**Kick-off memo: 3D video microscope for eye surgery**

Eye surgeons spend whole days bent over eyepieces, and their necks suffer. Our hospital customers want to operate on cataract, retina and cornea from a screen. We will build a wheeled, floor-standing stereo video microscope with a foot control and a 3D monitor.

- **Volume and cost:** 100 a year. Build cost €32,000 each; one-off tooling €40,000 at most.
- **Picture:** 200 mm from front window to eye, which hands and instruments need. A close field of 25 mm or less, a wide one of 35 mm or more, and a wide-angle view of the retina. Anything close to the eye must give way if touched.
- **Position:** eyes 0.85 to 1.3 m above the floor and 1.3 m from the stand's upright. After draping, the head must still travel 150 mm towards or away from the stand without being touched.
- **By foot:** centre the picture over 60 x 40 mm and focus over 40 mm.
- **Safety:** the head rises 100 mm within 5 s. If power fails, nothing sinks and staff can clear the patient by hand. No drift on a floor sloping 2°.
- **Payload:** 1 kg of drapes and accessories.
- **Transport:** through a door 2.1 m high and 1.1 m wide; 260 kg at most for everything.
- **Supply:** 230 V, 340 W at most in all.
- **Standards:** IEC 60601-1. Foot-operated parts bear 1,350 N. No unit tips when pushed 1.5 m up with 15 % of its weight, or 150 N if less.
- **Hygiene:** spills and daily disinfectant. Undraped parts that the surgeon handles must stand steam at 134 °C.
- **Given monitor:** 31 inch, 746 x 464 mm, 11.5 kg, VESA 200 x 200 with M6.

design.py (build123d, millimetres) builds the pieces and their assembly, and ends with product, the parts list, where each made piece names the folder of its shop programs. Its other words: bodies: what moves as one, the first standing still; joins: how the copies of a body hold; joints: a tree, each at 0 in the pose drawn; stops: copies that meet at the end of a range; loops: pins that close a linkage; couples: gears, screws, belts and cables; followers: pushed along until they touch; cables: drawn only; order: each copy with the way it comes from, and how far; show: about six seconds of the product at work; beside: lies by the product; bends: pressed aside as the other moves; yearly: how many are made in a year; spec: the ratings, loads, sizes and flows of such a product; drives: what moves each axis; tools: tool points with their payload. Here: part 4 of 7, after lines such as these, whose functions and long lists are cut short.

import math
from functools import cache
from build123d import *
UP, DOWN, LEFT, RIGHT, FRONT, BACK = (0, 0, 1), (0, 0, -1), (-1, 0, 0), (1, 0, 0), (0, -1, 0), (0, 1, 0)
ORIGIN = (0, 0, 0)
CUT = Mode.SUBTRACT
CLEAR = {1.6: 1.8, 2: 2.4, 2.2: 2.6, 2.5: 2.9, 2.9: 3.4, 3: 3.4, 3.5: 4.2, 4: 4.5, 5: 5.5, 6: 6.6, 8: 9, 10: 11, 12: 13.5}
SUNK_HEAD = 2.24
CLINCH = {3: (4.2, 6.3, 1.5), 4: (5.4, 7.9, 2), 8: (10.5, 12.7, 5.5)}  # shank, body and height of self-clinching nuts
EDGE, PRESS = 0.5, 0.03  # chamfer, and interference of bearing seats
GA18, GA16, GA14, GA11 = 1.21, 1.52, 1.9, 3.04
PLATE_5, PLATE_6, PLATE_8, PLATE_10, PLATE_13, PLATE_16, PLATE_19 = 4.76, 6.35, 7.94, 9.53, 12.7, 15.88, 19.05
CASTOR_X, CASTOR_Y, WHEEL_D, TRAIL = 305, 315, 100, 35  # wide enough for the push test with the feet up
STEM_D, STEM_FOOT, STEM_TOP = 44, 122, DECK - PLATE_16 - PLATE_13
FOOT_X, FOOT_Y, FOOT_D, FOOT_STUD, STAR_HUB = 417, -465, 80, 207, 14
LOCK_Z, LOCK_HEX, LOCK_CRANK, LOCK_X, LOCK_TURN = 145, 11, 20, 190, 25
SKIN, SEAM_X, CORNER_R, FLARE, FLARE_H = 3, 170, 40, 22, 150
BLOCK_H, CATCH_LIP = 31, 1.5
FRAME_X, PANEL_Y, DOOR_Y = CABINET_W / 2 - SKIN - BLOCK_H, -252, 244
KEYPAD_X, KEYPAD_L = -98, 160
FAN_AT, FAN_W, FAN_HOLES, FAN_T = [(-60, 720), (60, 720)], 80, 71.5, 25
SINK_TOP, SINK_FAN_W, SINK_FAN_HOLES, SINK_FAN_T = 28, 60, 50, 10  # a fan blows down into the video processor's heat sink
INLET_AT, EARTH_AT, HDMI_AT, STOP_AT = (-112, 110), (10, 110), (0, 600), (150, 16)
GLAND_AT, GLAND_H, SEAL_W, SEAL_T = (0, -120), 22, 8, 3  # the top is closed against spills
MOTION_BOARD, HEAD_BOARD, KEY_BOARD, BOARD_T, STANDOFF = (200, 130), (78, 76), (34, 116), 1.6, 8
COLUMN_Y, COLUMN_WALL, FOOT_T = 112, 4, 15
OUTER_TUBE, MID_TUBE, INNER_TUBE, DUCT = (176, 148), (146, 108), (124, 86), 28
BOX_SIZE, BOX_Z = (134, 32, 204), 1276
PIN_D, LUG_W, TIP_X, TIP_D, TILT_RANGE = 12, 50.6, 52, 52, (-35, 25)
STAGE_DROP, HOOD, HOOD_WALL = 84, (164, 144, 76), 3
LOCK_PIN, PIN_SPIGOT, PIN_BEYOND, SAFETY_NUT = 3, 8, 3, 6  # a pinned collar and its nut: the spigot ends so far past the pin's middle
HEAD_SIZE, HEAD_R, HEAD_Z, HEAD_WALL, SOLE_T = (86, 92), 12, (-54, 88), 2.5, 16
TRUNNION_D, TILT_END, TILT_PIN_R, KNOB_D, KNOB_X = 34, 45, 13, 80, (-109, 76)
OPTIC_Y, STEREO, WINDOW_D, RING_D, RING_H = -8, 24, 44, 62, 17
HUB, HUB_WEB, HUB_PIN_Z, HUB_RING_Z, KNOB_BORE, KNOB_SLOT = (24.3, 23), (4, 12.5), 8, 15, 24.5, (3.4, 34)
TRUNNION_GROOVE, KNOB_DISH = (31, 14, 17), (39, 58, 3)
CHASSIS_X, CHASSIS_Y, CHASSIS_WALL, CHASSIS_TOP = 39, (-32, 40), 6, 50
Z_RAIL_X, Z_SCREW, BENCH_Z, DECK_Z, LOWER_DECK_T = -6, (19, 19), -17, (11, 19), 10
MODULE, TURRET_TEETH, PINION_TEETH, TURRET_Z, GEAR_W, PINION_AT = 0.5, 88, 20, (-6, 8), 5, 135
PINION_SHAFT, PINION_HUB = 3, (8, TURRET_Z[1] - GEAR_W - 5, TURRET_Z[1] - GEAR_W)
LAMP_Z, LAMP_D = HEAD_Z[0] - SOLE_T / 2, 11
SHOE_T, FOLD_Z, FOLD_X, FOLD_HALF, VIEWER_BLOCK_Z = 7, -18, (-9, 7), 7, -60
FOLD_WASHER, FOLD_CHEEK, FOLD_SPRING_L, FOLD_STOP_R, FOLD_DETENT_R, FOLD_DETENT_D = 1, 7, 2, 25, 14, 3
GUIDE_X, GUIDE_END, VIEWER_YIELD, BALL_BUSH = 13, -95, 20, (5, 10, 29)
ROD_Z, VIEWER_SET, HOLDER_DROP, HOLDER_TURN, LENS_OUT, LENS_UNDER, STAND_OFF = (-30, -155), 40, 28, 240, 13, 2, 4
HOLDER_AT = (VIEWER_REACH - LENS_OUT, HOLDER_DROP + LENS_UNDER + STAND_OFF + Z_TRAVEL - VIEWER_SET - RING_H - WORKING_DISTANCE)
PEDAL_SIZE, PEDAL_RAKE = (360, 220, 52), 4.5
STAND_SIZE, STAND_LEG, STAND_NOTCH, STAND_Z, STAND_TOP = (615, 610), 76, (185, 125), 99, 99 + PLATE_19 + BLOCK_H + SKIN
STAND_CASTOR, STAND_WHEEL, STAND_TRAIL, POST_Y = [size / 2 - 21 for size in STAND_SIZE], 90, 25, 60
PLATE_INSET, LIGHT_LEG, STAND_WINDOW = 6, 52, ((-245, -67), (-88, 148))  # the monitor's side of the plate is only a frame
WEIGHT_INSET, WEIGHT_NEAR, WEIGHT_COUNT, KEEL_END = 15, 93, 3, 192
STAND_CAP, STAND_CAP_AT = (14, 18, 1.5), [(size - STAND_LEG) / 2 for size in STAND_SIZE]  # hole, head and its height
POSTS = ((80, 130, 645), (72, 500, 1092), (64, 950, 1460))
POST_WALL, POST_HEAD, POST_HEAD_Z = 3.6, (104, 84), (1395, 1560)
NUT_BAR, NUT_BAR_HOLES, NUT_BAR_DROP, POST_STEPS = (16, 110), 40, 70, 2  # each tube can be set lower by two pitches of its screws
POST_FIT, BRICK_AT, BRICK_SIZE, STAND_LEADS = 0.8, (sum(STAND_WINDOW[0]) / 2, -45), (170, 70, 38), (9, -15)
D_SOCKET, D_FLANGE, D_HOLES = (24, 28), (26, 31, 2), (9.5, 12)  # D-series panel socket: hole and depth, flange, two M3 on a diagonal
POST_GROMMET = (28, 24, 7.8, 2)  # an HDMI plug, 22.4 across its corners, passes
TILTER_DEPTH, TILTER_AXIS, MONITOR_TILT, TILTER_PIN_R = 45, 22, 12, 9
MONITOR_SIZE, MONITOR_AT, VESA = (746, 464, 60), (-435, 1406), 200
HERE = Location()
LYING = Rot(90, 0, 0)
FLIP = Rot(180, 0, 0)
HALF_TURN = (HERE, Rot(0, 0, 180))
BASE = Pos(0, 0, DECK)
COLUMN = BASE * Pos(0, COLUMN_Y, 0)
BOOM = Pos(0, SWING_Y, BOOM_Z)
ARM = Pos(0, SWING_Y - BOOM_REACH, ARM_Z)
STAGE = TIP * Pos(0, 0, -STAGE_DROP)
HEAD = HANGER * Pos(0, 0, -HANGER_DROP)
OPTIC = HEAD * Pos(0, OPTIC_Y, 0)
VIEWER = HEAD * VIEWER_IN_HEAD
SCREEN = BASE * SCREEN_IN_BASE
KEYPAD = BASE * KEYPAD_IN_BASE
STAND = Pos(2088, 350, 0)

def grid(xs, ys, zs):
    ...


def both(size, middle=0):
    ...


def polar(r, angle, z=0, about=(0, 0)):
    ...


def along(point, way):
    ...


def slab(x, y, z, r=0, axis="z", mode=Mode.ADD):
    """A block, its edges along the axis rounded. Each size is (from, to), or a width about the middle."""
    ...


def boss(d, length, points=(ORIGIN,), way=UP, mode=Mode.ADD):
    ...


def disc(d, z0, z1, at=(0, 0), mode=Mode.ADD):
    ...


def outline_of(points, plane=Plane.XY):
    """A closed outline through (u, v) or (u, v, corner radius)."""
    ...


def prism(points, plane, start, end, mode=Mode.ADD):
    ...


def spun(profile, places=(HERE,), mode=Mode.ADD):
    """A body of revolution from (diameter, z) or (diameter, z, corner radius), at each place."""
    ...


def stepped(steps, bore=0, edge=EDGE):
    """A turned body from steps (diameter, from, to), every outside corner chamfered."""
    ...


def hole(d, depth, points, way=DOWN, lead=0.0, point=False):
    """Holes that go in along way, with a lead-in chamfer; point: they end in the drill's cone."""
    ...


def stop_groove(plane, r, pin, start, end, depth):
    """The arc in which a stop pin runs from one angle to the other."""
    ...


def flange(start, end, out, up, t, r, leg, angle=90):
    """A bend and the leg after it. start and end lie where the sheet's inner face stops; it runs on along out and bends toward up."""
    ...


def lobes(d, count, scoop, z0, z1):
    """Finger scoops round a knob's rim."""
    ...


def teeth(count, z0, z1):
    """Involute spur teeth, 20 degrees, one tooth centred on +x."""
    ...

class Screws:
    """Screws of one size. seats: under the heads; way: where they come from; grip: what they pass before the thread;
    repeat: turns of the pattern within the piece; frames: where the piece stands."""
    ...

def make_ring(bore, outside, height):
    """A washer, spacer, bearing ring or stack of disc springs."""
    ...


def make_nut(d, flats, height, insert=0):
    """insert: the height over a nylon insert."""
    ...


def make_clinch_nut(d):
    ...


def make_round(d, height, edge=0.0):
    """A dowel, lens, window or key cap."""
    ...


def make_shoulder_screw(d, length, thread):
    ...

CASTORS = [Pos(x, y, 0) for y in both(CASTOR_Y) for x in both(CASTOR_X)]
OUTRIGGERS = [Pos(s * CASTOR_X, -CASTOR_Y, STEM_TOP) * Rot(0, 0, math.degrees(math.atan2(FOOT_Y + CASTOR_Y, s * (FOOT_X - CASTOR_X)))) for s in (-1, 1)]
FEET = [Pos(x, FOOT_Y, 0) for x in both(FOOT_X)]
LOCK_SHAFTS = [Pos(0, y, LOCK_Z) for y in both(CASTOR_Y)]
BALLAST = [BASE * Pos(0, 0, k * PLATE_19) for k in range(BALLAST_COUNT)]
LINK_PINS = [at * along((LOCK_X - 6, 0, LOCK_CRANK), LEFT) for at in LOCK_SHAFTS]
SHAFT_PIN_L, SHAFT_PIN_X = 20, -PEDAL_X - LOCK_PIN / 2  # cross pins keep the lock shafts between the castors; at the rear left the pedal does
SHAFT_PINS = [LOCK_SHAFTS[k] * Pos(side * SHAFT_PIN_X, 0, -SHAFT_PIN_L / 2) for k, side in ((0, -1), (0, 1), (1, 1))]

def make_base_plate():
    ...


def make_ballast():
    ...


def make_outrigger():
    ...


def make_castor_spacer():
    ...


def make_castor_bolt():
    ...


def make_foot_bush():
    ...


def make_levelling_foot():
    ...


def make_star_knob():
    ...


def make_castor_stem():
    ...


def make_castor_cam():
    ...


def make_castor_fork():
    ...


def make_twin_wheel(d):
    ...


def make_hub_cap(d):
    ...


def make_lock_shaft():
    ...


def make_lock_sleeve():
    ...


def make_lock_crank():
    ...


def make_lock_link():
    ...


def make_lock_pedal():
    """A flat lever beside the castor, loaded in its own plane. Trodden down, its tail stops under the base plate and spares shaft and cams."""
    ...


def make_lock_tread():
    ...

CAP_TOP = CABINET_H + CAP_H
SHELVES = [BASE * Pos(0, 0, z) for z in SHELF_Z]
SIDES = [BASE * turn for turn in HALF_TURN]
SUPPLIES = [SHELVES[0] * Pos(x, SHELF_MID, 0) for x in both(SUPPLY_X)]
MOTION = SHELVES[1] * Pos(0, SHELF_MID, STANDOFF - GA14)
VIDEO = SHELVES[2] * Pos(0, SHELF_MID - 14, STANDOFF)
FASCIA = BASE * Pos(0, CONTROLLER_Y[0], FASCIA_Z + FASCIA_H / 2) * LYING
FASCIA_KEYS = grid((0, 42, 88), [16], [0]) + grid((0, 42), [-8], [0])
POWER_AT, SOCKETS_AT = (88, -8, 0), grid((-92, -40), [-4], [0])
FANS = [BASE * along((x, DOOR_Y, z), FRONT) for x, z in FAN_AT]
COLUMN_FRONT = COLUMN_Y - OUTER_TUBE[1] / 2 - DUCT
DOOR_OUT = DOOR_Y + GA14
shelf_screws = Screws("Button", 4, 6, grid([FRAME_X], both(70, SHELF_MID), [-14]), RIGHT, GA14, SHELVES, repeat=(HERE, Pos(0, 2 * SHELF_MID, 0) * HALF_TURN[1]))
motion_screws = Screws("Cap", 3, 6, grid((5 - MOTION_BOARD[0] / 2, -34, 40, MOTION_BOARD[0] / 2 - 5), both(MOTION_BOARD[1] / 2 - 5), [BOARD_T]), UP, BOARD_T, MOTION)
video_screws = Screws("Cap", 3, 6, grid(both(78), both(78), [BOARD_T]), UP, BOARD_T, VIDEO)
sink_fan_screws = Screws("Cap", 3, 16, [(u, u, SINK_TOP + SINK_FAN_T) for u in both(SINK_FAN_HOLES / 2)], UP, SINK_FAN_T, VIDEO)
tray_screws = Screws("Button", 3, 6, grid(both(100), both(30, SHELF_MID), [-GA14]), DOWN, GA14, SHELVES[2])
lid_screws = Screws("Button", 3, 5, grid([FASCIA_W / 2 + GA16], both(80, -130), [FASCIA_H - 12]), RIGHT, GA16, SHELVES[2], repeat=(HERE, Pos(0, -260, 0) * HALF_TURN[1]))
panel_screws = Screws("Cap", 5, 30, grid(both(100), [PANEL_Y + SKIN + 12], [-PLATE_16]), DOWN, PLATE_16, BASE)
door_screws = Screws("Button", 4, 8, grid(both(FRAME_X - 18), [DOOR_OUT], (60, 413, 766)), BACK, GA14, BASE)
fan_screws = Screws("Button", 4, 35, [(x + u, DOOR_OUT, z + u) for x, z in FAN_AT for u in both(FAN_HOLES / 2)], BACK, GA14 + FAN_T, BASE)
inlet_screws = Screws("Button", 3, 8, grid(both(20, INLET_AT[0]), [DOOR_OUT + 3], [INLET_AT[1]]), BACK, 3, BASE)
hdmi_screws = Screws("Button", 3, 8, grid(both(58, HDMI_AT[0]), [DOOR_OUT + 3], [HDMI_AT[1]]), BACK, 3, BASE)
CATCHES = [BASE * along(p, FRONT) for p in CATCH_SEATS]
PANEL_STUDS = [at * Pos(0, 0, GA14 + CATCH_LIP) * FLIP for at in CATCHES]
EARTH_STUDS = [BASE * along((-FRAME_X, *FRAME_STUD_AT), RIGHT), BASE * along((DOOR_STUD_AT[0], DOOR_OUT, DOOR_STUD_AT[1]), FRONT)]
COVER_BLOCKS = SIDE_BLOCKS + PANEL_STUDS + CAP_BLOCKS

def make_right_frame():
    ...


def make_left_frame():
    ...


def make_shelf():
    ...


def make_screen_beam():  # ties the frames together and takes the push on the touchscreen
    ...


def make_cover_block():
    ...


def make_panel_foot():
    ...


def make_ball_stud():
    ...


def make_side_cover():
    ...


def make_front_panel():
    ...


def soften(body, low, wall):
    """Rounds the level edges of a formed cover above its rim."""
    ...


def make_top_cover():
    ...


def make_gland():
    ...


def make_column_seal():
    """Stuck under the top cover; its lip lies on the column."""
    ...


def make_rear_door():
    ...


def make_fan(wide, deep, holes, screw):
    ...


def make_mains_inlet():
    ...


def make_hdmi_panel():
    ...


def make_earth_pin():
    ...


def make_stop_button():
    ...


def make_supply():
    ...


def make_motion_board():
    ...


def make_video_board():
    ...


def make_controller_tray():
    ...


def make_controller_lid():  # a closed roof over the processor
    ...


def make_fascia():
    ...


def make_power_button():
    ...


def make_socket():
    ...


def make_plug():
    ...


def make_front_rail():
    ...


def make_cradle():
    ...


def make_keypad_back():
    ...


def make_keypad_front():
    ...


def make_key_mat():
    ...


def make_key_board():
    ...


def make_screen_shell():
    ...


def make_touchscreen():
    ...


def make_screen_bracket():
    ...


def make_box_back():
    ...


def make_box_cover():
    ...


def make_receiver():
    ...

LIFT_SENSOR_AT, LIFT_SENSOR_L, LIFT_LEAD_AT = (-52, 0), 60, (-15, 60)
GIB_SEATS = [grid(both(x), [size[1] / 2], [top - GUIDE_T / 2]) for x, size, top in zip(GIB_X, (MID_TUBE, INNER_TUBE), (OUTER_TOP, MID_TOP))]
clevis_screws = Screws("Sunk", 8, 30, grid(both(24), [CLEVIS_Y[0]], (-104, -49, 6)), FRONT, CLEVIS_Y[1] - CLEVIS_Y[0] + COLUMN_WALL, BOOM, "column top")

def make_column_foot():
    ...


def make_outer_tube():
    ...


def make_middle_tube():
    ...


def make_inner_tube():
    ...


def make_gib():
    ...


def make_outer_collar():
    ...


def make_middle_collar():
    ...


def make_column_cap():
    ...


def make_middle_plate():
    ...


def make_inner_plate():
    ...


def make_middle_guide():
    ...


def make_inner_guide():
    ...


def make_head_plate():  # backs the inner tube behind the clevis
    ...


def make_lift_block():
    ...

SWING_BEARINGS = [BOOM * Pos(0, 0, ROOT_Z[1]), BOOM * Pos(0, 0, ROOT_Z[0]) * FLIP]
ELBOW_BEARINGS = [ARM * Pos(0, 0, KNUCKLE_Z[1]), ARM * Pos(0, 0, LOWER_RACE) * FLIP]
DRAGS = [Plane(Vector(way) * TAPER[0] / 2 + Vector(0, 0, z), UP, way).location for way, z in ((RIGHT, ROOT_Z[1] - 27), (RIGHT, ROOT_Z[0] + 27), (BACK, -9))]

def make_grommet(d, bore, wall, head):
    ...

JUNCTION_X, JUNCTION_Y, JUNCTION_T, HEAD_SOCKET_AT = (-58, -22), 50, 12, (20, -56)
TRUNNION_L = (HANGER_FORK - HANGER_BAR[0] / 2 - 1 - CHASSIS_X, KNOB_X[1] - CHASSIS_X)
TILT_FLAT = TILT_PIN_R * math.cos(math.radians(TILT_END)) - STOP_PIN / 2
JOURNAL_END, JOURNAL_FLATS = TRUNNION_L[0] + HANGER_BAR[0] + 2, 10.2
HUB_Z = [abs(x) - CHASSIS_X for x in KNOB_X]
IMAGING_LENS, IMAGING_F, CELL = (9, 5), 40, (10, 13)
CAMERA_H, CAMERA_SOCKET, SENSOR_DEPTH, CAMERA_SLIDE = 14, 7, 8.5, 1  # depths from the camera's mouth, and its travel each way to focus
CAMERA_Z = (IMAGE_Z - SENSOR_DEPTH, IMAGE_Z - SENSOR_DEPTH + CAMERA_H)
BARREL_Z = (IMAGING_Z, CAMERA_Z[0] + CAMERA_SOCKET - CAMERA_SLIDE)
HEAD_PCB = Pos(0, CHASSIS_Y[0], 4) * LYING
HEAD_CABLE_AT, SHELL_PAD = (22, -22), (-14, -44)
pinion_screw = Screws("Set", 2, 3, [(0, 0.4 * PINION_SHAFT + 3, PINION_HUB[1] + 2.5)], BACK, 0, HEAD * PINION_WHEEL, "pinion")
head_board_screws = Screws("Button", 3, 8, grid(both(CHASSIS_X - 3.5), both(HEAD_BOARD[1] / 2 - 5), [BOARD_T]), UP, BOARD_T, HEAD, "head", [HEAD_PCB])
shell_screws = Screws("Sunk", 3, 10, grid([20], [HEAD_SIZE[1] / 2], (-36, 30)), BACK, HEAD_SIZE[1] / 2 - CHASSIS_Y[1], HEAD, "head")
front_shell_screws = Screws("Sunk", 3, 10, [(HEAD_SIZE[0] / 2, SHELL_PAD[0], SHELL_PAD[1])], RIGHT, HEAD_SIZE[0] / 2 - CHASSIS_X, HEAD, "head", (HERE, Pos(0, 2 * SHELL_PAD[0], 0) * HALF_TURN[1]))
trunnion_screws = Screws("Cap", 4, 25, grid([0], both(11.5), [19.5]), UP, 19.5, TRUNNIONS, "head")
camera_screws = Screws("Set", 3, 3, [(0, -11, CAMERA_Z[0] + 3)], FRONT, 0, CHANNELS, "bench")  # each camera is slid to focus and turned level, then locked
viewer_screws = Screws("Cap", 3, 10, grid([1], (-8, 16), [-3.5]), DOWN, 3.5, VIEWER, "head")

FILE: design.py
def make_pinion():  # slips onto the gearmotor's shaft, and is set on its flat
    with BuildPart() as pinion:
        teeth(PINION_TEETH, TURRET_Z[1] - GEAR_W, TURRET_Z[1])
        disc(*PINION_HUB)
        hole(PINION_SHAFT, TURRET_Z[1] - PINION_HUB[1], [(0, 0, TURRET_Z[1])])
        pinion_screw.tap(3.5)
    return pinion.part


def make_turret_motor_shaft():
    with BuildPart() as shaft:
        disc(PINION_SHAFT - 0.02, PINION_HUB[1], DECK_Z[1] - 1)
        slab(PINION_SHAFT, (0.4 * PINION_SHAFT, PINION_SHAFT), (PINION_HUB[1], DECK_Z[0]), mode=CUT)
    return shaft.part


def make_plunger(d, ball, length):
    with BuildPart() as plunger:
        stepped([(d, 0.6, length)], 0, 0.3)
        disc(ball + 0.05, 0.6, 6, mode=CUT)
    return plunger.part


def make_plunger_pin(ball, detent):
    """Its ball nose rests on the rim of a detent hole."""
    centre = math.sqrt(ball**2 - detent**2) / 2
    with BuildPart() as pin:
        with Locations((0, 0, centre)):
            Sphere(ball / 2)
        disc(ball, centre, 4.5)
    return pin.part


def make_turret_motor():
    with BuildPart() as motor:
        slab(12, 10, (-24, 0), 1)
        disc(4, 0, 0.7)
        hole(3.05, 6, [(0, 0, 0.7)])
        hole(1.6, 3, grid(both(4.5), [0], [0]))
    return motor.part


def make_barrel():
    with BuildPart() as barrel:
        stepped([(11.95, BARREL_Z[0], DECK_Z[1]), (16, DECK_Z[1], BARREL_Z[1])], 8.4, 0.3)
        hole(IMAGING_LENS[0] + 0.05, IMAGING_LENS[1], [(0, 0, BARREL_Z[0])], UP)
    return barrel.part


def make_camera():
    with BuildPart() as camera:
        slab(22, 22, CAMERA_Z, 2)
        disc(16.04, CAMERA_Z[0], CAMERA_Z[0] + CAMERA_SOCKET, mode=CUT)
        camera_screws.tap(4)
    return camera.part


def make_head_board():
    with BuildPart() as board:
        slab(*HEAD_BOARD, (0, BOARD_T))
        hole(3.2, BOARD_T, [(HEAD_PCB.inverse() * p).position for p in head_board_screws.local])
    return board.part


def head_shell(keep):  # parted through the trunnions, so that the front comes off with the head in place
    wide, deep = HEAD_SIZE
    with BuildPart() as shell:
        slab(wide, deep, HEAD_Z, HEAD_R)
        fillet(shell.faces().sort_by(Axis.Z)[-1].edges(), 4)
        spun([(0, HEAD_Z[1] - 1), (56, HEAD_Z[1] - 1), (54, HEAD_Z[1] + 4), (36, HEAD_Z[1] + 12, 22), (0, HEAD_Z[1] + 12)])
        slab(wide - 2 * HEAD_WALL, deep - 2 * HEAD_WALL, (HEAD_Z[0], HEAD_Z[1] - 1.8), HEAD_R - HEAD_WALL, mode=CUT)
        spun([(0, HEAD_Z[1] - 3), (50, HEAD_Z[1] - 3), (49, HEAD_Z[1] + 2.5), (30, HEAD_Z[1] + 9), (0, HEAD_Z[1] + 9)], mode=CUT)
        slab(both(5, 20), (CHASSIS_Y[1] + 0.05, deep / 2 - 1), (HEAD_Z[0] + 6, 36))
        for x in ((1 - wide / 2, -CHASSIS_X - 0.05), (CHASSIS_X + 0.05, wide / 2 - 1)):
            slab(x, both(5, SHELL_PAD[0]), both(5, SHELL_PAD[1]))
        hole(TRUNNION_D + 0.6, wide, [(wide / 2, 0, 0)], LEFT)
        hole(12.2, HEAD_WALL, [(-wide / 2, *HEAD_CABLE_AT)], RIGHT)
        for x in (-24, -16, -8, 0):
            slab(both(1.5, x), (deep / 2 - 4, deep / 2), (54, 76), 1.4, "y", CUT)  # vents
        shell_screws.clear()
        front_shell_screws.clear()
        split(bisect_by=Plane.XZ, keep=keep)
    return shell.part


def make_front_shell():
    return head_shell(Keep.TOP)


def make_rear_shell():
    return head_shell(Keep.BOTTOM)

def trunnion_body(k, shoulder):
    """Pilot, grooved barrel, journal up to a shoulder within the hub, and the spigot and stud for the hub's pin and nut."""
    length, hub, (groove, near, far) = TRUNNION_L[k], HUB_Z[k], TRUNNION_GROOVE
    spigot_end = hub + HUB_PIN_Z + PIN_BEYOND
    stepped([(9.98, -4, 0), (TRUNNION_D, 0, length), (PIN_D - 0.02, length, hub + shoulder), (PIN_SPIGOT - 0.03, hub + shoulder, spigot_end),
             (SAFETY_NUT, spigot_end, hub + HUB[1] - 1)], 0, 0.3)
    spun([(groove, near), (TRUNNION_D, near), (TRUNNION_D, far), (groove, far)], mode=CUT)
    hole(LOCK_PIN + 0.2, PIN_D, [(0, PIN_D / 2, hub + HUB_PIN_Z)], FRONT)
    trunnion_screws.clear(length - trunnion_screws.grip)


def make_left_trunnion():
    with BuildPart() as trunnion:
        trunnion_body(0, HUB_WEB[0])
        for y in ((-PIN_D, -JOURNAL_FLATS / 2), (JOURNAL_FLATS / 2, PIN_D)):
            slab(PIN_D, y, (JOURNAL_END - 0.5, HUB_Z[0] + HUB_WEB[0]), mode=CUT)
        slab((TILT_FLAT, TRUNNION_D), TRUNNION_D, (TRUNNION_L[0] - 4, TRUNNION_L[0]), mode=CUT)  # the stop pin meets this flat
    return trunnion.part


def make_keyed_washer():  # turns with the trunnion, so that the springs do not rub
    with BuildPart() as washer:
        disc(24, 0, GA16)
        with BuildSketch():
            Circle(PIN_D / 2 + 0.15)
            Rectangle(2 * PIN_D, JOURNAL_FLATS + 0.3, mode=Mode.INTERSECT)
        extrude(amount=GA16, mode=CUT)
    return washer.part


def make_right_trunnion():
    with BuildPart() as trunnion:
        trunnion_body(1, HUB_WEB[0] - 0.5)  # this hub sits on the barrel's end
    return trunnion.part


def make_knob_hub():
    """Slipped on, pinned and then clamped by a nut, as the hanger's cap is; on the left it holds the head. The pin's ends drive the knob."""
    with BuildPart() as hub:
        stepped([(HUB[0], 0, HUB[1])], 0, 0.8)
        hole(12.5, HUB_WEB[0], [ORIGIN], UP)
        hole(PIN_SPIGOT, HUB[1], [(0, 0, HUB_WEB[0])], UP, EDGE)
        hole(16, HUB[1] - HUB_WEB[1], [(0, 0, HUB[1])])
        groove = both(2.65 / 2, HUB_RING_Z)  # for an O-ring 21 x 2
        spun([(21, groove[0]), (KNOB_BORE, groove[0]), (KNOB_BORE, groove[1]), (21, groove[1])], mode=CUT)
        hole(LOCK_PIN - 0.02, HUB[0], [(0, HUB[0] / 2, HUB_PIN_Z)], FRONT)
    return hub.part


def make_o_ring(bore, cord):
    with BuildPart() as ring:
        Torus((bore + cord) / 2, cord / 2)
    return ring.part


def make_knob():
    """A cap that pulls off its hub for the autoclave."""
    with BuildPart() as knob:
        spun([(KNOB_BORE + 2, 0.5), (KNOB_D - 8, 0.5, 4), (KNOB_D, 9, 8), (KNOB_D - 8, 18, 4), (58, 19), (58, 39, 5), (0, 39), (0, HUB[1]), (KNOB_BORE, HUB[1]), (KNOB_BORE, 1.5)])
        lobes(58, 8, 9, 19, 40)
        lobes(KNOB_D, 10, 8, 0, 19)
        slab(*KNOB_SLOT, (0, HUB_PIN_Z + 2), 1.65, mode=CUT)
        inner, outer, floor = KNOB_DISH
        spun([(inner, 0), (outer, 0), (outer, floor), (inner, floor)], mode=CUT)
    return knob.part


# Viewer. It folds aside about its x, so that the lens rises from the eye at once.

CHEEK_X = (FOLD_X[0] - FOLD_WASHER - FOLD_CHEEK, FOLD_X[0] - FOLD_WASHER)
FOLD = VIEWER * along((FOLD_X[0], 0, FOLD_Z), LEFT)
FOLD_PIN_L = FOLD_WASHER + FOLD_CHEEK + FOLD_SPRING_L
FOLD_DETENTS = [(FOLD_X[0], 0, FOLD_Z - FOLD_DETENT_R), (FOLD_X[0], FOLD_DETENT_R, FOLD_Z)]  # down, and folded
FOLD_PLUNGER = VIEWER * along(FOLD_DETENTS[0], LEFT)
CONTACT_Z = ROD_Z[0] + 3  # the sensor sees the rod once the lens has yielded so far, and lift and tilt stop
CONTACT_SENSOR = Plane((FOLD_X[1], 3, CONTACT_Z), BACK, RIGHT).location
CROSSHEAD_Z = (GUIDE_END, VIEWER_BLOCK_Z - VIEWER_YIELD)
CLAMP_Z, ROD_FLAT = sum(CROSSHEAD_Z) / 2, 2
HOLDER = VIEWER * Plane((HOLDER_AT[0], 0, HOLDER_AT[1]), BACK, RIGHT).location
HOLDER_PIN, HOLDER_PIN_R, TIP_T = 2.5, 7, 8
KNEE_Z, SET_FLAT = (GUIDE_END - VIEWER_SET - 15, GUIDE_END - VIEWER_SET), 1.5
KNEE_SCREW_Z, KEY_AT = KNEE_Z[0] + 9, (-SET_FLAT - HOLDER_PIN / 2 - 0.03, KNEE_Z[0] + 4)  # a pin across the rod's flat keys the tip and keeps it on
THUMB_SCREWS = [VIEWER * along((-flat, 0, z), LEFT) for flat, z in ((ROD_FLAT, CLAMP_Z), (SET_FLAT, KNEE_SCREW_Z))]
LENS_SEATS = [Rot(0, 0, turn) * along((0, -HOLDER_DROP, LENS_OUT), BACK) for turn in (0, HOLDER_TURN)]

fold_stop_screw = Screws("Set", 4, 20, [(-1, FOLD_STOP_R, -SHOE_T - 20)], DOWN, 0, VIEWER, "viewer")  # centres the lens; with thread locker
contact_sensor_screw = Screws("Cap", 2, 8, [(3, 0, 4)], UP, 4, VIEWER, "viewer", [CONTACT_SENSOR])


def make_viewer_bracket():
    with BuildPart() as bracket:
        slab((CHEEK_X[0], FOLD_X[1]), (-17, 9), (-SHOE_T, 0), 3)
        slab((-6, FOLD_X[1]), (0, FOLD_STOP_R + 4), (-SHOE_T, 0), 3)
        fillet([e for e in bracket.edges().filter_by(Axis.Z) if abs(e.center().X + 6) + abs(e.center().Y - 9) < 0.01], 4)
        slab((-2, FOLD_X[1] - 1), (-17, -12), (FOLD_Z + FOLD_HALF, -SHOE_T), 2.4)  # the folded block rests here
        slab(CHEEK_X, 18, (FOLD_Z - FOLD_DETENT_R - 6, -SHOE_T), 3)
        hole(5, FOLD_CHEEK, [(CHEEK_X[0], 0, FOLD_Z)], RIGHT)
        hole(6, FOLD_CHEEK, [(CHEEK_X[0], *FOLD_DETENTS[0][1:])], RIGHT)
        viewer_screws.clear(3.5)
    return bracket.part


def make_viewer_block():
    half, top, tail = FOLD_HALF, FOLD_Z + FOLD_HALF, FOLD_STOP_R + 5
    with BuildPart() as block:
        prism([(-half, top, 3), (tail, top, 2), (tail, FOLD_Z - 4, 2), (FOLD_STOP_R - 6, FOLD_Z - 4, 6), (half, -42, 6), (half, VIEWER_BLOCK_Z), (-half, VIEWER_BLOCK_Z)], Plane.YZ, *FOLD_X)
        slab((FOLD_X[1], GUIDE_X + 6), 2 * half, (VIEWER_BLOCK_Z, VIEWER_BLOCK_Z + 14))
        hole(BALL_BUSH[1] + 0.03, BALL_BUSH[2], [(0, 0, VIEWER_BLOCK_Z)], UP, 0.3)
        hole(6, top - VIEWER_BLOCK_Z, [(0, 0, top)])
        hole(5, 14, [(GUIDE_X, 0, VIEWER_BLOCK_Z)], UP)
        hole(4, -FOLD_X[0], [(FOLD_X[0], 0, FOLD_Z)], RIGHT)
        hole(FOLD_DETENT_D, 1.5, FOLD_DETENTS, RIGHT, point=True)
        hole(2.5, FOLD_X[1], [(FOLD_X[1], 0, CONTACT_Z)], LEFT)
        hole(fold_stop_screw.d, 22, [(fold_stop_screw.local[0].position.X, FOLD_STOP_R, top)])
        contact_sensor_screw.tap()
    return block.part


def make_crosshead():
    """Clamps the rod, and keeps it from turning by a free fit on the guide; the ball bush carries it."""
    with BuildPart() as crosshead:
        slab((-8, GUIDE_X + 6), 12, CROSSHEAD_Z, 4)
        hole(BALL_BUSH[0] + 0.03, CROSSHEAD_Z[1] - GUIDE_END, [(0, 0, GUIDE_END)], UP, 0.3)
        hole(6.1, CROSSHEAD_Z[1] - GUIDE_END, [(GUIDE_X, 0, GUIDE_END)], UP, 0.3)
        hole(3, 8, [(-8, 0, CLAMP_Z)], RIGHT)
    return crosshead.part


def make_viewer_rod():
    """With the thumb screw backed out of its notch, it pulls out with tip and lenses for the autoclave."""
    with BuildPart() as rod:
        stepped([(BALL_BUSH[0], ROD_Z[1], ROD_Z[0])], 0, 0.4)
        slab((-5, -ROD_FLAT), 6, both(2.5, CLAMP_Z), mode=CUT)
        slab((-5, -SET_FLAT), 6, (KEY_AT[1] - HOLDER_PIN / 2 + 0.03, KNEE_SCREW_Z + VIEWER_SET + 2), mode=CUT)
    return rod.part


def make_thumb_screw():
    with BuildPart() as screw:
        stepped([(3, 0, 8), (12, 8, 11)], 0, 0.3)
    return screw.part


def make_viewer_tip():
    """Slides on the rod to set the lens's height. Its leg first runs straight down, to pass under the guide."""
    (x, z), (low, high), near, far = HOLDER_AT, KNEE_Z, 3, 7.5
    with BuildPart() as tip:
        prism([(-8, high, 2), (far, high, 2), (far, low - 9, 8), (x, z + 12, 4), (x, z - 6, 2), (x - TIP_T, z - 6, 2), (x - TIP_T, z + 12, 6),
               (near, low - 12, 8), (near, low, 1.3), (-8, low, 2)], Plane.XZ, *both(TIP_T / 2))
        hole(BALL_BUSH[0] + 0.03, high - low + 2, [(0, 0, high)], lead=0.3)
        hole(3, 8, [(-8, 0, KNEE_SCREW_Z)], RIGHT)
        hole(HOLDER_PIN - 0.02, TIP_T, [(KEY_AT[0], TIP_T / 2, KEY_AT[1])], FRONT)
        hole(3, TIP_T, [(x, 0, z)], LEFT)
        hole(HOLDER_PIN - 0.02, TIP_T, [(x, 0, z + HOLDER_PIN_R)], LEFT)
    return tip.part


def make_lens_holder():
    """Its pivot lies straight above the working lens: a change lifts that lens, and parks the other beside the line of sight."""
    r = 1.3
    root = -HOLDER_DROP + r
    with BuildPart() as holder:
        disc(22, 0, GA18)
        for turn, seat in zip((0, HOLDER_TURN), LENS_SEATS):
            plane = Plane.XY.rotated((0, 0, turn))
            prism([(-4, 0), (-4, root), (4, root), (4, 0)], plane, 0, GA18)
            flange(*[plane.from_local_coords((u, root, GA18)) for u in (-4, 4)], -plane.y_dir, UP, GA18, r, 6)
            spun([(0, -GA18), (19, -GA18), (19, 0), (0, 0)], [seat])
            spun([(0, -GA18), (13, -GA18), (13, 0), (0, 0)], [seat], CUT)
        hole(4.2, GA18, [ORIGIN], UP)
        stop_groove(Plane.XY.offset(GA18), HOLDER_PIN_R, HOLDER_PIN, 90, 90 + HOLDER_TURN, GA18)  # each end brings one lens onto the axis
    return holder.part


@cache
def make_viewer_lens(height):
    with BuildPart() as lens:
        spun([(0, -LENS_UNDER), (12.8, -LENS_UNDER), (12.8, 0), (17, 0), (17, height / 2), (9, height, 9), (0, height)])
    return lens.part


# Pedal: its toe points along +x

PEDAL_TOP = Pos(-PEDAL_SIZE[0] / 2, 0, 12) * Rot(0, -PEDAL_RAKE, 0)
PEDAL_BUTTONS = grid((36, 206), both(94), [PEDAL_SIZE[2]])
PEDAL_TOE_BUTTONS = grid([305], both(94), [PEDAL_SIZE[2]])
PEDAL_FEET = grid((-155, 150), both(90), [0])


def make_pedal_body():
    long, wide, high = PEDAL_SIZE
    with BuildPart() as body:
        slab((0, long), wide, (0, high), 14)
        fillet(body.faces().sort_by(Axis.Z)[-1].edges(), 4)
        slab((-10, 250), 150, (high - 10, high + 1), 4, mode=CUT)
        slab((4, long - 4), wide - 8, (0, high - 14), 10, mode=CUT)
    return body.part


def make_pedal_sole():
    long, wide, _ = PEDAL_SIZE
    rise = math.tan(math.radians(PEDAL_RAKE))
    with BuildPart() as sole:
        slab(long - 22, wide - 8, (5, 60), 10)
        split(bisect_by=Plane(PEDAL_TOP * Pos(0, 0, 6)), keep=Keep.BOTTOM)
        prism([(100, 0), (long, 0), (long, 12 + rise * long), (125, 10 + rise * 305)], Plane.XZ, -wide, wide, CUT)
        boss(30, 12, [(x, y, 0) for x, y, _ in PEDAL_FEET if x < 0])
        boss(30, 40, [(x, y, 0) for x, y, _ in PEDAL_FEET if x > 0])
    return sole.part


def make_pedal_tread():
    high = PEDAL_SIZE[2] - 10
    with BuildPart() as tread:
        prism([(3, high), (3, high + 9, 3), (84, high + 14), (98, high + 28, 5), (150, high + 28, 5), (164, high + 14), (246, high + 18, 3), (246, high)], Plane.XZ, -72, 72)
        for x in ((0, 82), (166, 250)):
            prism([(-60, high + 22), (0, high + 7), (60, high + 22)], Plane.YZ, *x, CUT)
    return tread.part


def make_joystick():
    with BuildPart() as stick:
        spun([(0, 0), (64, 0), (60, 6), (24, 11, 4), (20, 24), (48, 28, 2), (48, 42, 6), (0, 44)])
    return stick.part


# Monitor stand

STAND_PLATE_TOP = STAND_Z + PLATE_19
POST = STAND * Pos(0, POST_Y, 0)
STAND_STEMS = grid(both(STAND_CASTOR[0]), both(STAND_CASTOR[1]), [STAND_Z])
STAND_CASTORS = [STAND * Pos(x, y, 0) for x, y, _ in STAND_STEMS]
STAND_CAPS = grid(both(STAND_CAP_AT[0]), both(STAND_CAP_AT[1]), [STAND_TOP])
POST_PLAY = (POSTS[0][0] - POSTS[1][0]) / 2 - POST_WALL
POST_FRAMES = [POST * Pos(0, k * POST_PLAY - POST_FIT / 2, 0) for k in range(3)]  # each tube is drawn against the back of the one below
POST_TOP, POST_LEAD_Z = POST_FRAMES[2], POST_HEAD_Z[0] - 22
NUT_BARS = [POST_FRAMES[k] * Pos(0, POSTS[k][0] / 2 - POST_WALL - NUT_BAR[0] / 2, POSTS[k - 1][2] - NUT_BAR_DROP) for k in (1, 2)]
MONITOR_BACK = -POST_HEAD[1] / 2 - PLATE_8
MONITOR = POST_TOP * Pos(MONITOR_AT[0], MONITOR_BACK - TILTER_DEPTH, MONITOR_AT[1]) * LYING
STAND_WEIGHTS = [STAND * Pos(0, 0, -k * PLATE_10) for k in reversed(range(WEIGHT_COUNT))]
WEIGHT_TOP, BLOCK_X = STAND_PLATE_TOP + WEIGHT_COUNT * PLATE_10, STAND_SIZE[0] / 2 - 34

stand_cover_screws = Screws("Cap", 4, 30, grid(both(BLOCK_X), (-150, 150), [STAND_Z]), DOWN, PLATE_19, STAND)
post_foot_screws = Screws("Cap", 8, 35, [polar(51, a, STAND_Z) for a in (45, 135, 225, 315)], DOWN, PLATE_19, POST)
post_clamp_screws = Screws("Set", 8, 16, grid([0], [POSTS[0][0] / 2 + 16], (206, 226)), BACK, 0, POST_FRAMES[0])
post_screws = [Screws("Button", 8, 20, grid([0], [NUT_BAR[0] / 2 + 2 * POST_WALL], both(NUT_BAR_HOLES)), BACK, 2 * POST_WALL, at) for at in NUT_BARS]
nut_bar_screws = [Screws("Sunk", 4, 12, [(0, NUT_BAR[0] / 2 + POST_WALL - 0.4, 0)], BACK, POST_WALL - 0.4, at) for at in NUT_BARS]
weight_screws = Screws("Sunk", 8, 60, grid([176], (-60, 110), [WEIGHT_TOP]), UP, WEIGHT_TOP - STAND_Z, STAND)
brick_screws = Screws("Cap", 4, 12, grid(both(BRICK_SIZE[0] / 2 + 12, BRICK_AT[0]), [BRICK_AT[1]], [STAND_PLATE_TOP + 3]), UP, 3, STAND)
STAND_SOCKET = POST * Pos(STAND_LEADS[0], 0, STAND_Z)
stand_socket_screws = Screws("Button", 3, 10, [(*D_HOLES, -D_FLANGE[2])], DOWN, D_FLANGE[2], STAND_SOCKET, repeat=HALF_TURN)
post_head_screws = Screws("Set", 8, 10, grid([0], [POST_HEAD[1] / 2], (POST_HEAD_Z[0] + 15, POST_HEAD_Z[0] + 48)), BACK, 0, POST_TOP)
monitor_arm_screws = Screws("Cap", 6, 20, grid(both(42), [MONITOR_BACK], (POST_HEAD_Z[0] + 20, POST_HEAD_Z[1] - 20)), FRONT, PLATE_8, POST_TOP)
tilter_screws = Screws("Cap", 6, 12, grid(both(37.5), both(45), [-TILTER_DEPTH - PLATE_8]), DOWN, PLATE_8, MONITOR)
vesa_screws = Screws("Cap", 6, 12, grid(both(VESA / 2), both(VESA / 2), [-3]), DOWN, 3, MONITOR, "monitor")  # VESA 200 x 200
STAND_BLOCKS = [p * Pos(0, 0, -PLATE_19) for p in stand_cover_screws.places]


def stand_half(inset, wide=STAND_LEG, end=None):
    """One side of the base: a leg so wide, and the notches before and behind it."""
    x, y, leg = STAND_SIZE[0] / 2 - inset, STAND_SIZE[1] / 2 - inset, STAND_SIZE[0] / 2 - wide + inset
    out, inward, end = min(24 - inset, (x - leg) / 2 - 1), 24 + inset, end or y
    return [(leg, -y + STAND_NOTCH[0], inward), (leg, -end, out), (x, -end, out), (x, end, out), (leg, end, out), (leg, y - STAND_NOTCH[1], min(inward, end - y + STAND_NOTCH[1] - out - 1))]


def stand_outline(inset, left=STAND_LEG):
    return stand_half(inset) + [(-u, v, r) for u, v, r in stand_half(inset, left)[::-1]]


def counterweight(z, end=None):
    half = stand_half(WEIGHT_INSET, end=end)
    prism([(WEIGHT_NEAR, half[0][1], 12), *half, (WEIGHT_NEAR, half[-1][1], 12)], Plane.XY, *z)


def make_stand_plate():
    with BuildPart() as plate:
        prism(stand_outline(PLATE_INSET, LIGHT_LEG), Plane.XY, STAND_Z, STAND_PLATE_TOP)
        hole(12, PLATE_19, STAND_STEMS, UP)
        hole(D_SOCKET[0], PLATE_19, [(STAND_LEADS[0], POST_Y, STAND_Z)], UP)
        stand_socket_screws.tap(into=STAND.inverse() * STAND_SOCKET)
        hole(14, PLATE_19, [(STAND_LEADS[1], POST_Y, STAND_Z)], UP)
        slab(*STAND_WINDOW, (STAND_Z, STAND_PLATE_TOP), 5, mode=CUT)
        brick_screws.tap()
        stand_cover_screws.clear()
        post_foot_screws.clear(into=Pos(0, POST_Y, 0))
        weight_screws.clear()
    return plate.part


def make_stand_weight():  # with the keel it balances the monitor's overhang
    with BuildPart() as weight:
        counterweight((WEIGHT_TOP - PLATE_10, WEIGHT_TOP))
        hole(23, PLATE_10, [(p.position.X, p.position.Y, WEIGHT_TOP) for p in stand_cover_screws.local[2:]])
        weight_screws.clear()
    return weight.part


def make_stand_keel():  # ends clear of the castors' swivel
    with BuildPart() as keel:
        counterweight((STAND_Z - PLATE_19, STAND_Z), KEEL_END)
        hole(10, PLATE_19, [p.position for p in stand_cover_screws.local[2:]])
        weight_screws.tap(PLATE_19)
    return keel.part


def make_stand_socket():
    """HDMI type A at both ends."""
    (d, deep), (wide, long, t) = D_SOCKET, D_FLANGE
    with BuildPart() as socket:
        slab(wide, long, (-t, 0), 3.5)
        disc(d - 0.4, 0, deep)
        for z in ((-t, 8), (deep - 10, deep)):
            slab(14, 4.6, z, 1, mode=CUT)
        stand_socket_screws.clear()
    return socket.part


def make_monitor_supply():
    (x, y), (long, wide, high) = BRICK_AT, BRICK_SIZE
    with BuildPart() as supply:
        slab(both(long / 2, x), both(wide / 2, y), (STAND_Z, STAND_Z + high), 6)
        slab(both(long / 2 + 18, x), both(25, y), (STAND_PLATE_TOP, STAND_PLATE_TOP + 3), 5)
        slab(both(8, x - 60), both(12, y), (STAND_Z, STAND_Z + 17), 3, mode=CUT)
        brick_screws.clear()
    return supply.part


def stand_body(wall=0.0, low=92):
    with BuildPart() as body:
        levels = ((low, (low - 92) / 20), (STAND_TOP - 12 - 0.4 * wall, 2.4), (STAND_TOP - wall, 14 - 0.6 * wall))
        loft([outline_of(stand_outline(inset + wall), Plane.XY.offset(z)) for z, inset in levels], ruled=True)
        soften(body, low, wall)
    return body.part


def make_stand_cover():
    outside, room = stand_body(), stand_body(SKIN, 91)
    with BuildPart() as cover:
        add(outside)
        add(room, mode=CUT)
        hole(128, SKIN, [(0, POST_Y, STAND_TOP)])
        hole(STAND_CAP[0], SKIN, STAND_CAPS)
    return cover.part


def make_stand_cap():
    d, head, high = STAND_CAP
    with BuildPart() as cap:
        spun([(0, -SKIN - 1.5), (d - 0.5, -SKIN - 1.5), (d + 0.8, -SKIN), (d - 0.1, -SKIN), (d - 0.1, 0), (head, 0), (head, high, 1), (0, high)])
        hole(d - 3, SKIN + 1.5, [(0, 0, -SKIN - 1.5)], UP)
    return cap.part


def make_stand_castor():
    with BuildPart() as castor:
        boss(STAND_WHEEL - 4, 24, [(-12, -STAND_TRAIL, STAND_WHEEL / 2)], RIGHT)
        disc(24, 50, STAND_WHEEL + 1)
        stepped([(30, STAND_WHEEL + 0.5, STAND_Z), (12, STAND_Z, STAND_Z + 15)], 0, 0)
        prism([(-78, 62), (-58, 70), (-58, 65), (-77, 57)], Plane.YZ, -10, 10)  # the brake's pedal
        hole(12.1, 24, [(-12, -STAND_TRAIL, STAND_WHEEL / 2)], RIGHT)
    return castor.part


def make_post_foot():
    bore = POSTS[0][0] + POST_FIT
    with BuildPart() as foot:
        spun([(50, STAND_PLATE_TOP), (125, STAND_PLATE_TOP), (126, STAND_PLATE_TOP + 0.5), (126, STAND_TOP + 22), (112, STAND_TOP + 44), (112, 234), (100, 242),
              (bore + 2, 242), (bore, 241), (bore, POSTS[0][1]), (50, POSTS[0][1])])
        post_foot_screws.tap()
        post_clamp_screws.tap(19, Pos(0, 1, 0))
    return foot.part


def post(k):
    d, low, high = POSTS[k]
    with BuildPart() as tube:
        stepped([(d, low, high)], d - 2 * POST_WALL, 0)
        if k < 2:
            hole(CLEAR[8], 6, grid([0], [d / 2], [high - NUT_BAR_DROP + NUT_BAR_HOLES * (1 - 2 * n) for n in range(POST_STEPS + 2)]), FRONT)
        if k:
            hole(CLEAR[8], 6, grid([0], [d / 2], both(NUT_BAR_HOLES, POSTS[k - 1][2] - NUT_BAR_DROP)), FRONT)
            hole(CLEAR[4], 6, [(0, d / 2, POSTS[k - 1][2] - NUT_BAR_DROP)], FRONT, (SUNK_HEAD * 4 - CLEAR[4]) / 2 + 0.4)
        if k == 2:
            hole(POST_GROMMET[0], d / 2, [(d / 2, 0, POST_LEAD_Z)], LEFT)
    return tube.part


def make_nut_bar():
    d, length = NUT_BAR
    with BuildPart() as bar:
        disc(d, *both(length / 2))
        post_screws[0].tap(d)
        nut_bar_screws[0].tap(d)
    return bar.part


def make_lower_post():
    return post(0)


def make_middle_post():
    return post(1)


def make_upper_post():
    return post(2)


def make_post_head():
    with BuildPart() as head:
        slab(*POST_HEAD, POST_HEAD_Z, 4)
        hole(POSTS[2][0] + POST_FIT, POSTS[2][2] - POST_HEAD_Z[0], [(0, POST_FIT / 2, POST_HEAD_Z[0])], UP, 1)
        post_head_screws.tap(11)
        monitor_arm_screws.tap()
    return head.part


def make_monitor_arm():
    x, z = MONITOR_AT
    edge = 60
    with BuildPart() as arm:
        prism([(POST_HEAD[0] / 2, POST_HEAD_Z[0], 6), (POST_HEAD[0] / 2, POST_HEAD_Z[1], 6), (-120, POST_HEAD_Z[1], 80), (x + edge, z + edge, 80), (x - edge, z + edge, 12),
               (x - edge, z - edge, 12), (x + edge, z - edge, 40), (-120, POST_HEAD_Z[0], 80)], Plane.XZ, POST_HEAD[1] / 2, -MONITOR_BACK)
        monitor_arm_screws.clear()
        tilter_screws.clear(into=POST_TOP.inverse() * MONITOR)
    return arm.part


def make_tilter_base():
    with BuildPart() as base:
        slab(110, 116, (-TILTER_DEPTH, 5 - TILTER_DEPTH), 4)
        for x in both(52.5):
            slab(both(2.5, x), 30, (-TILTER_DEPTH, 10 - TILTER_AXIS), 6, "x")
        boss(10, 124, [(-62, 0, -TILTER_AXIS)], RIGHT)
        boss(3, 116, [(-58, 0, -TILTER_AXIS - TILTER_PIN_R)], RIGHT)
        tilter_screws.tap(5)
    return base.part


def make_tilter_plate():
    with BuildPart() as plate:
        slab(VESA + 20, VESA + 20, (-3, 0), 8)
        slab(100, VESA - 20, (-3, 0), 10, mode=CUT)
        for x in both(56.5):
            slab(both(1.5, x), 28, (-TILTER_AXIS - 13, 0), 2, "x")
            stop_groove(Plane((x + 1.5, 0, -TILTER_AXIS), DOWN, RIGHT), TILTER_PIN_R, 3, -MONITOR_TILT, MONITOR_TILT, 3)
        hole(10.05, 124, [(-62, 0, -TILTER_AXIS)], RIGHT)
        vesa_screws.clear()
    return plate.part


def make_monitor():
    wide, high, deep = MONITOR_SIZE
    with BuildPart() as monitor:
        slab(wide - 110, high - 90, (0, deep - 24), 20)
        slab(wide, high, (deep - 24, deep), 10)
        fillet(monitor.faces().sort_by(Axis.Z)[-1].edges(), 3)
        slab(680, both(190, 6), (deep - 2, deep), mode=CUT)
        vesa_screws.tap(12)
    return monitor.part


def make_monitor_glass():
    with BuildPart() as glass:
        slab(677, both(188.5, 6), (MONITOR_SIZE[2] - 2, MONITOR_SIZE[2] - 0.5))
    return glass.part


def copies(shape, places):
    return [place * shape for place in places]


def spacers(screws, skip):
    """Places for spacers under what a set of screws holds."""
    return [place * Pos(0, 0, -skip) * FLIP for place in screws.places]


def behind(screws, t=0):
    """Places for the nuts of a set of screws, on the far face of a sheet."""
    return spacers(screws, screws.grip + t)


WHEELS = [at * Pos(0, -TRAIL, WHEEL_D / 2) * Rot(0, 90, 0) for at in CASTORS]
STAND_WHEELS = [at * Pos(0, -STAND_TRAIL, STAND_WHEEL / 2) * Rot(0, 90, 0) for at in STAND_CASTORS]
STANDOFFS = [at * FLIP for at in behind(motion_screws, STANDOFF) + behind(video_screws, STANDOFF)]
CLINCH_NUTS = {3: behind(inlet_screws, GA14) + behind(hdmi_screws, GA14) + behind(tray_screws, GA16) + behind(lid_screws, GA16),
               4: behind(shelf_screws, GA14) + behind(door_screws, GA14), 8: behind(clevis_screws, PLATE_5)}
DRAG_PADS = [frame * at for frame, at in zip((BOOM, BOOM, ARM), DRAGS)]
TAPER_BEARINGS = SWING_BEARINGS + ELBOW_BEARINGS
CELLS = [OPTIC * Pos(polar(STEREO / 2, a, TURRET_Z[1] - CELL[1])) for a in (0, 180, 90, 270)]
LAMP = HEAD * along((0, HEAD_SIZE[1] / 2, LAMP_Z), BACK)
EARTH_SEATS = [BASE * along((EARTH_AT[0], DOOR_Y, EARTH_AT[1]), FRONT), *[at * Pos(0, 0, GA14) for at in EARTH_STUDS]]
STAGE_SOCKET = STAGE * along((-HOOD[0] / 2, *HEAD_SOCKET_AT), LEFT)

if __name__ == "__main__":
    assembly = Compound(children=[
        BASE * make_base_plate(),  # Base plate-1
        *copies(make_ballast(), BALLAST),  # Ballast plate
        *copies(make_outrigger(), OUTRIGGERS),  # Outrigger
        *copies(make_foot_bush(), [at * Pos(0, 0, STEM_TOP) for at in FEET]),  # Foot bush
        *copies(make_levelling_foot(), FEET),  # Levelling foot
        *copies(make_star_knob(), [at * Pos(0, 0, FOOT_STUD) for at in FEET]),  # Star knob
        *copies(make_castor_bolt(), [at * BASE for at in CASTORS[:2]]),  # Castor bolt
        *copies(make_castor_spacer(), [at * Pos(0, 0, STEM_TOP) for at in CASTORS[2:]]),  # Castor spacer
        *copies(make_castor_stem(), CASTORS),  # Castor stem
        *copies(make_castor_cam(), [at * Pos(0, 0, LOCK_Z) for at in CASTORS]),  # Castor cam
        *copies(make_castor_fork(), CASTORS),  # Castor fork
        *copies(make_twin_wheel(WHEEL_D), WHEELS),  # Twin wheel
        *copies(make_hub_cap(WHEEL_D), [at * side for at in WHEELS for side in (HERE, FLIP)]),  # Hub cap
        *copies(make_lock_shaft(), LOCK_SHAFTS),  # Lock shaft
        *copies(make_round(LOCK_PIN, SHAFT_PIN_L, 0.3), SHAFT_PINS),  # Lock shaft pin
        *copies(make_lock_sleeve(), LOCK_SHAFTS),  # Lock sleeve
        *copies(make_lock_crank(), LOCK_SHAFTS),  # Lock crank
        *copies(make_shoulder_screw(6, 6, 5), LINK_PINS),  # Link screw
        Pos(LOCK_X - PLATE_5 - 0.2, 0, LOCK_Z + LOCK_CRANK) * make_lock_link(),  # Lock link-1
        LOCK_SHAFTS[1] * make_lock_pedal(),  # Lock pedal-1
        LOCK_SHAFTS[1] * make_lock_tread(),  # Lock tread-1

        BASE * make_right_frame(),  # Right frame-1
        BASE * make_left_frame(),  # Left frame-1
        *copies(make_shelf(), SHELVES),  # Shelf
        BASE * make_screen_beam(),  # Screen beam-1
        *copies(make_clinch_nut(3), CLINCH_NUTS[3]),  # Clinch nut M3
        *copies(make_clinch_nut(4), CLINCH_NUTS[4]),  # Clinch nut M4
        *copies(make_cover_block(), COVER_BLOCKS + STAND_BLOCKS),  # Cover block
        *copies(make_side_cover(), SIDES),  # Side cover
        BASE * make_front_panel(),  # Front panel-1

        *copies(make_panel_foot(), [BASE * Pos(p.position.X, p.position.Y, 0) for p in panel_screws.local]),  # Panel foot
        *copies(make_ball_stud(), PANEL_STUDS),  # Panel stud
        *copies(make_grommet(10, 5, GA14, CATCH_LIP), CATCHES),  # Panel catch
        BASE * make_top_cover(),  # Top cover-1
        BASE * Pos(*GLAND_AT, CAP_TOP) * make_gland(),  # Screen gland-1
        BASE * Pos(*GLAND_AT, CAP_TOP - SKIN) * FLIP * make_nut(12, 15, 3),  # Screen gland nut-1
        BASE * make_column_seal(),  # Column seal-1
        BASE * make_rear_door(),  # Rear door-1
        *copies(make_fan(FAN_W, FAN_T, FAN_HOLES, fan_screws.d), FANS),  # Fan
        *copies(make_nut(4, 7, 3.2, 5), behind(fan_screws)),  # Fan nut
        BASE * Pos(INLET_AT[0], DOOR_OUT, INLET_AT[1]) * make_mains_inlet(),  # Mains inlet-1
        BASE * Pos(HDMI_AT[0], DOOR_OUT, HDMI_AT[1]) * make_hdmi_panel(),  # HDMI panel-1
        BASE * along((EARTH_AT[0], DOOR_OUT, EARTH_AT[1]), BACK) * make_earth_pin(),  # Earth pin-1
        *copies(make_round(6, 16), EARTH_STUDS),  # Earth stud
        *copies(make_ring(6.4, 11, 0.7), EARTH_SEATS),  # Earth lock washer
        EARTH_SEATS[0] * Pos(0, 0, 0.7) * make_ring(6, 11, 5),  # Earth nut-1
        *copies(make_nut(6, 10, 5.2), [at * Pos(0, 0, 0.7) for at in EARTH_SEATS[1:]]),  # Earth stud nut
        BASE * Pos(*STOP_AT, CAP_TOP) * make_stop_button(),  # Stop button-1
        BASE * Pos(*STOP_AT, CAP_TOP - SKIN - 6) * make_ring(22, 29, 6),  # Stop button nut-1
        SUPPLIES[0] * make_supply(),  # Motor supply-1
        SUPPLIES[1] * make_supply(),  # Video supply-1
        *copies(make_ring(3, CLINCH[3][0], STANDOFF), STANDOFFS),  # Board standoff
        MOTION * make_motion_board(),  # Motion board-1
        VIDEO * make_video_board(),  # Video processor-1
        VIDEO * Pos(0, 0, SINK_TOP + SINK_FAN_T) * FLIP * make_fan(SINK_FAN_W, SINK_FAN_T, SINK_FAN_HOLES, sink_fan_screws.d),  # Processor fan-1
        SHELVES[2] * make_controller_tray(),  # Controller tray-1
        SHELVES[2] * make_controller_lid(),  # Controller lid-1
        FASCIA * make_fascia(),  # Fascia-1
        FASCIA * Pos(POWER_AT) * make_power_button(),  # Power button-1
        *copies(make_round(8, 3, 0.4), [FASCIA * Pos(x, y, -2) for x, y, _ in FASCIA_KEYS]),  # Fascia key
        *copies(make_socket(), [FASCIA * Pos(at) for at in SOCKETS_AT]),  # Fascia socket
        *copies(make_plug(), [FASCIA * Pos(at) for at in SOCKETS_AT]),  # Fascia plug
        BASE * make_front_rail(),  # Front rail-1
        KEYPAD * make_cradle(),  # Keypad cradle-1
        KEYPAD * make_keypad_back(),  # Keypad back-1
        KEYPAD * along((0, 2.2 - KEYPAD_L / 2, 6), FRONT) * make_grommet(6, 4.5, 2.2, 1),  # Cord grommet-1
        KEYPAD * make_keypad_front(),  # Keypad front-1
        KEYPAD * make_key_mat(),  # Key mat-1
        KEYPAD * Pos(0, 0, 8) * make_key_board(),  # Keypad board-1
        BASE * make_screen_bracket(),  # Screen bracket-1
        SCREEN * make_screen_shell(),  # Screen shell-1
        SCREEN * make_touchscreen(),  # Touchscreen-1
        BASE * make_box_back(),  # Column box back-1
        BASE * make_box_cover(),  # Column box cover-1
        BASE * Pos(-15, COLUMN_FRONT - 3, BOX_Z) * make_receiver(),  # Pedal receiver-1

        COLUMN * make_column_foot(),  # Column foot-1
        COLUMN * make_outer_tube(),  # Outer column-1
        COLUMN * along((OUTER_TUBE[0] / 2 - COLUMN_WALL, *LIFT_LEAD_AT), RIGHT) * make_grommet(16, 12, COLUMN_WALL, 2),  # Column grommet-1
        COLUMN * make_middle_tube(),  # Middle column-1
        COLUMN * make_inner_tube(),  # Inner column-1
        COLUMN * make_outer_collar(),  # Outer collar-1
        COLUMN * make_middle_collar(),  # Middle collar-1
        *copies(make_gib(), [COLUMN * along(p, BACK) for seats in GIB_SEATS for p in seats]),  # Gib pad
        COLUMN * make_column_cap(),  # Column cap-1
        COLUMN * make_middle_plate(),  # Middle plate-1
        COLUMN * make_inner_plate(),  # Inner plate-1
        COLUMN * make_middle_guide(),  # Middle guide-1
        COLUMN * make_inner_guide(),  # Inner guide-1
        COLUMN * make_head_plate(),  # Backing plate-1
        *copies(make_clinch_nut(8), CLINCH_NUTS[8]),  # Clinch nut M8
        COLUMN * make_lift_block(),  # Lift bearing block-1
